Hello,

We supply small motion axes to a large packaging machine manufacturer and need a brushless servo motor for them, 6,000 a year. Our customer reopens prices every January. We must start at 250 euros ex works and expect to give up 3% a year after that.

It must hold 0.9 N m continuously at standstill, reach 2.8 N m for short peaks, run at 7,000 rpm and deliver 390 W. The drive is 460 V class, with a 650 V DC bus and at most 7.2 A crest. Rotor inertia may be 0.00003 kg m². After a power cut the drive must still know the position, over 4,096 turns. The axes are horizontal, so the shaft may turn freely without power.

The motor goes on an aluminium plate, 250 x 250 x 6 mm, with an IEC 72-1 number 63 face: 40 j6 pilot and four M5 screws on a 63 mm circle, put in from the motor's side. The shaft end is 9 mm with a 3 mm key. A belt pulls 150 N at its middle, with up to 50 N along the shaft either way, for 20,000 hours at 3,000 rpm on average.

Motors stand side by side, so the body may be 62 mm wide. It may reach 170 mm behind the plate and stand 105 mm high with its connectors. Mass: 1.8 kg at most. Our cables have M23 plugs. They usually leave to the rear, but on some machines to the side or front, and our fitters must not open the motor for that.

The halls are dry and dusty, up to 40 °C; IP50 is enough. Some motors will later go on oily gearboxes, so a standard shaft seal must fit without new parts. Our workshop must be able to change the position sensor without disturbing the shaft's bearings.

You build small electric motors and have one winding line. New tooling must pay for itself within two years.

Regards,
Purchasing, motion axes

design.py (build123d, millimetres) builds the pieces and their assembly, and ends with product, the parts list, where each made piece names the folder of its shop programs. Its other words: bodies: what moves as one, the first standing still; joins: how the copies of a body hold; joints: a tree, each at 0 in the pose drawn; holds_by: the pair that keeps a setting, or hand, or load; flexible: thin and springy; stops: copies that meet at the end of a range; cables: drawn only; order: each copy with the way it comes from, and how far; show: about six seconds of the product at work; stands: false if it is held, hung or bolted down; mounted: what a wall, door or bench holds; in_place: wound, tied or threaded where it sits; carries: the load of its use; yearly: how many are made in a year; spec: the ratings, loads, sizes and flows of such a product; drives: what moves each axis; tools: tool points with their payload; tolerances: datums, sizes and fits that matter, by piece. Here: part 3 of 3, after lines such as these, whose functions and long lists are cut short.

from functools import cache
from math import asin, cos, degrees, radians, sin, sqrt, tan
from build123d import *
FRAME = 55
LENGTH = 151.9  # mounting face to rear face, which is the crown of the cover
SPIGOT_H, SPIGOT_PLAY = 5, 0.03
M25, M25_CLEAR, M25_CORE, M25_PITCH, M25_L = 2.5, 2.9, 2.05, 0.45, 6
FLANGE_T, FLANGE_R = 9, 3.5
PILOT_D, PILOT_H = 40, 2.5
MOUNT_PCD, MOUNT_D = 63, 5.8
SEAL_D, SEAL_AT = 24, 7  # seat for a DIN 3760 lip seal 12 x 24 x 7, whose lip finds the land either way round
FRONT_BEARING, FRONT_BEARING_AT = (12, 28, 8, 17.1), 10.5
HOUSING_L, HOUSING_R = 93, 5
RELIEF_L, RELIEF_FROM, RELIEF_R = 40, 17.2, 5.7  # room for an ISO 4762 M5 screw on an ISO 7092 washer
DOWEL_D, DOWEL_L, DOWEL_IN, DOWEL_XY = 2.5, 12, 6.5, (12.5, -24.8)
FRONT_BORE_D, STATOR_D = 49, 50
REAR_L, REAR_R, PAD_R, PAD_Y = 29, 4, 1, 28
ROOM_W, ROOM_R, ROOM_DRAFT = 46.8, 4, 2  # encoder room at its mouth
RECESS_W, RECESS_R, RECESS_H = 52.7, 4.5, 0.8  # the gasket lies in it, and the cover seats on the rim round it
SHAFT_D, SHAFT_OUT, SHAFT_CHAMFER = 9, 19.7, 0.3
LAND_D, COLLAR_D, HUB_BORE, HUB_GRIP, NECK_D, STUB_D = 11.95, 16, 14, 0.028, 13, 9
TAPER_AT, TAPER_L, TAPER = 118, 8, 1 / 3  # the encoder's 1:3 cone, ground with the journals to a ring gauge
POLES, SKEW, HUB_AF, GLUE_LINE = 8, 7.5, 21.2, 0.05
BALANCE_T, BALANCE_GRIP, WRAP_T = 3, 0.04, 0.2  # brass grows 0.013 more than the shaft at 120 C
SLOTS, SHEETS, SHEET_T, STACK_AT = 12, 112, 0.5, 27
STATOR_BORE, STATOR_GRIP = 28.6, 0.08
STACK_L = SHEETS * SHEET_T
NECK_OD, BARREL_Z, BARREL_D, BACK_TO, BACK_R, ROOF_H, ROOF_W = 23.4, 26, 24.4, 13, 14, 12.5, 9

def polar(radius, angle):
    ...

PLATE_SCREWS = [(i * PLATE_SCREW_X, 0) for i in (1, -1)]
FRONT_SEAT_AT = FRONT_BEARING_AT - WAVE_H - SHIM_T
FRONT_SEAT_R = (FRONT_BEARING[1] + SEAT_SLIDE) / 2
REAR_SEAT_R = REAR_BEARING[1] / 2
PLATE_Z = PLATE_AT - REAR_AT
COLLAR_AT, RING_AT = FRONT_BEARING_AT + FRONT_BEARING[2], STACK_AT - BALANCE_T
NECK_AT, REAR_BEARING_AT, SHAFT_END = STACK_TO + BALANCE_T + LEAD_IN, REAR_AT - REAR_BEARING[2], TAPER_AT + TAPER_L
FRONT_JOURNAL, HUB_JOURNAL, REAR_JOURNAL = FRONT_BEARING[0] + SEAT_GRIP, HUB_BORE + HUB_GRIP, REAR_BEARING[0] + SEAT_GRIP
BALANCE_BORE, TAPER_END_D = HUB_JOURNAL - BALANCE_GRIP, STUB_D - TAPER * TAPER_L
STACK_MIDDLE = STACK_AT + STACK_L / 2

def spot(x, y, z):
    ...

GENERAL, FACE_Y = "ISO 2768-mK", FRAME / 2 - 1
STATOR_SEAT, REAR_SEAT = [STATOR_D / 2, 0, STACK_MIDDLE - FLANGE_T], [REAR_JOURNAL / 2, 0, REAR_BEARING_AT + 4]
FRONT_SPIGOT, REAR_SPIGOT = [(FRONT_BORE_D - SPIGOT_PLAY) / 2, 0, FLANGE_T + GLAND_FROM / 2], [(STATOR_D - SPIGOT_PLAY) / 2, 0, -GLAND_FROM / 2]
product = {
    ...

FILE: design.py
    "tolerances": {
        "Main housing": {"general": GENERAL, "datums": [[0, FACE_Y, HOUSING_L], STATOR_SEAT, [*DOWEL_XY, HOUSING_L - 2]],
                         "features": [{"at": STATOR_SEAT, "size": "H7", "ra": 1.6}, {"at": [FRONT_BORE_D / 2, 0, SPIGOT_H], "size": "H7", "position": 0.02, "ra": 1.6},
                                      {"at": [0, FACE_Y, 0], "place": 0.05},
                                      *[{"at": [x, y, RELIEF_L / 2], "place": 0.05} for x, y in ((RELIEF_FROM, FACE_Y - 1), (FACE_Y - 1, RELIEF_FROM))]]},
        "Front flange": {"general": GENERAL, "datums": [[0, FACE_Y, FLANGE_T], FRONT_SPIGOT],
                         "features": [{"at": FRONT_SPIGOT, "size": "js7"}, {"at": [FRONT_SEAT_R, 0, FRONT_BEARING_AT + 4], "size": "H6", "position": 0.03, "ra": 0.8},
                                      {"at": [PILOT_D / 2, 0, -1], "size": [-0.005, 0.011], "position": 0.04}, {"at": [FRONT_SEAT_R - 2, 0, FRONT_SEAT_AT], "place": 0.05},
                                      {"at": [SEAL_D / 2, 0, SEAL_AT / 2], "size": "H8"}]},
        "Rear housing": {"general": GENERAL, "datums": [[0, FACE_Y, 0], REAR_SPIGOT],
                         "features": [{"at": REAR_SPIGOT, "size": "js7"}, {"at": [REAR_SEAT_R, 0, -4], "size": [-0.013, 0], "position": 0.02, "ra": 0.8},
                                      {"at": [REAR_SEAT_R - 1, 0, 0], "place": 0.05}, {"at": [0, ROOM_W / 2 + 1, REAR_L - RECESS_H], "place": 0.05},
                                      *[{"at": [x, y + M25_CLEAR / 2 + 0.5, PLATE_Z], "place": 0.05} for x, y in PLATE_SCREWS]]},
        "Stator lamination": {"general": GENERAL, "features": [{"at": [STATOR_BORE / 2, 0, SHEET_T / 2], "size": "H10", "position": 0.06}]},
        "Rotor hub": {"general": GENERAL, "datums": [[HUB_BORE / 2 + 2, 0, -STACK_L / 2], [HUB_BORE / 2, 0, 0]],
                      "features": [{"at": [HUB_BORE / 2, 0, 0], "size": "H6", "ra": 0.8},
                                   *[{"at": [*polar(HUB_AF / 2, 360 / POLES * k + way * SKEW / 2), way * STACK_L / 4], "place": 0.04} for way in (-1, 1) for k in range(POLES)]]},
        "Balance ring": {"general": GENERAL, "features": [{"at": [BALANCE_BORE / 2, 0, BALANCE_T / 2], "size": "H6", "ra": 0.8}]},
        "Shaft": {"general": GENERAL, "datums": [[NECK_D / 2 - 0.6, 0, REAR_BEARING_AT], REAR_SEAT],
                  "features": [{"at": REAR_SEAT, "size": "js5", "ra": 0.4}, {"at": [FRONT_JOURNAL / 2, 0, FRONT_BEARING_AT + 4], "size": "js5", "position": 0.01, "ra": 0.4},
                               {"at": [-SHAFT_D / 2, 0, -SHAFT_OUT / 2], "size": [-0.002, 0.007], "position": 0.02, "ra": 0.8},
                               {"at": [HUB_JOURNAL / 2, 0, STACK_MIDDLE], "size": "js5", "ra": 0.8}, {"at": [COLLAR_D / 2 - 1, 0, COLLAR_AT], "place": 0.05},
                               {"at": [LAND_D / 2, 0, SEAL_AT / 2], "size": [-0.03, 0.03], "position": 0.02, "ra": 0.4},
                               # The cone's gauge plane: 0.015 on its diameter is 0.045 along the shaft
                               {"at": [(STUB_D + TAPER_END_D) / 4, 0, TAPER_AT + TAPER_L / 2], "size": [-0.015, 0.015], "position": 0.01, "ra": 0.4}]},
    },
    "carries": [{"on": ["Shaft-1"], "newtons": 150}],
    "stands": False,
    "mounted": ["Front flange-1"],
    "spec": {
        "size": [LENGTH + SHAFT_OUT, FRAME, FRAME / 2 + PAD_Y + BARREL_Z + ROOF_H],
        "grams": 1600,
        "volts": 460,
        "watts": 390,  # at the shaft
        "rpm": 7000,
        "ip": 50,
        "mates": [["Front flange-1", f"PCD {MOUNT_PCD}"]],
        "loads": [{"joint": "shaft", "newton_metres": 2.8}, {"on": "Shaft-1", "newtons": 150, "way": [0, 0, -1], "at": spot(0, 0, -SHAFT_OUT / 2)}],
    },
}
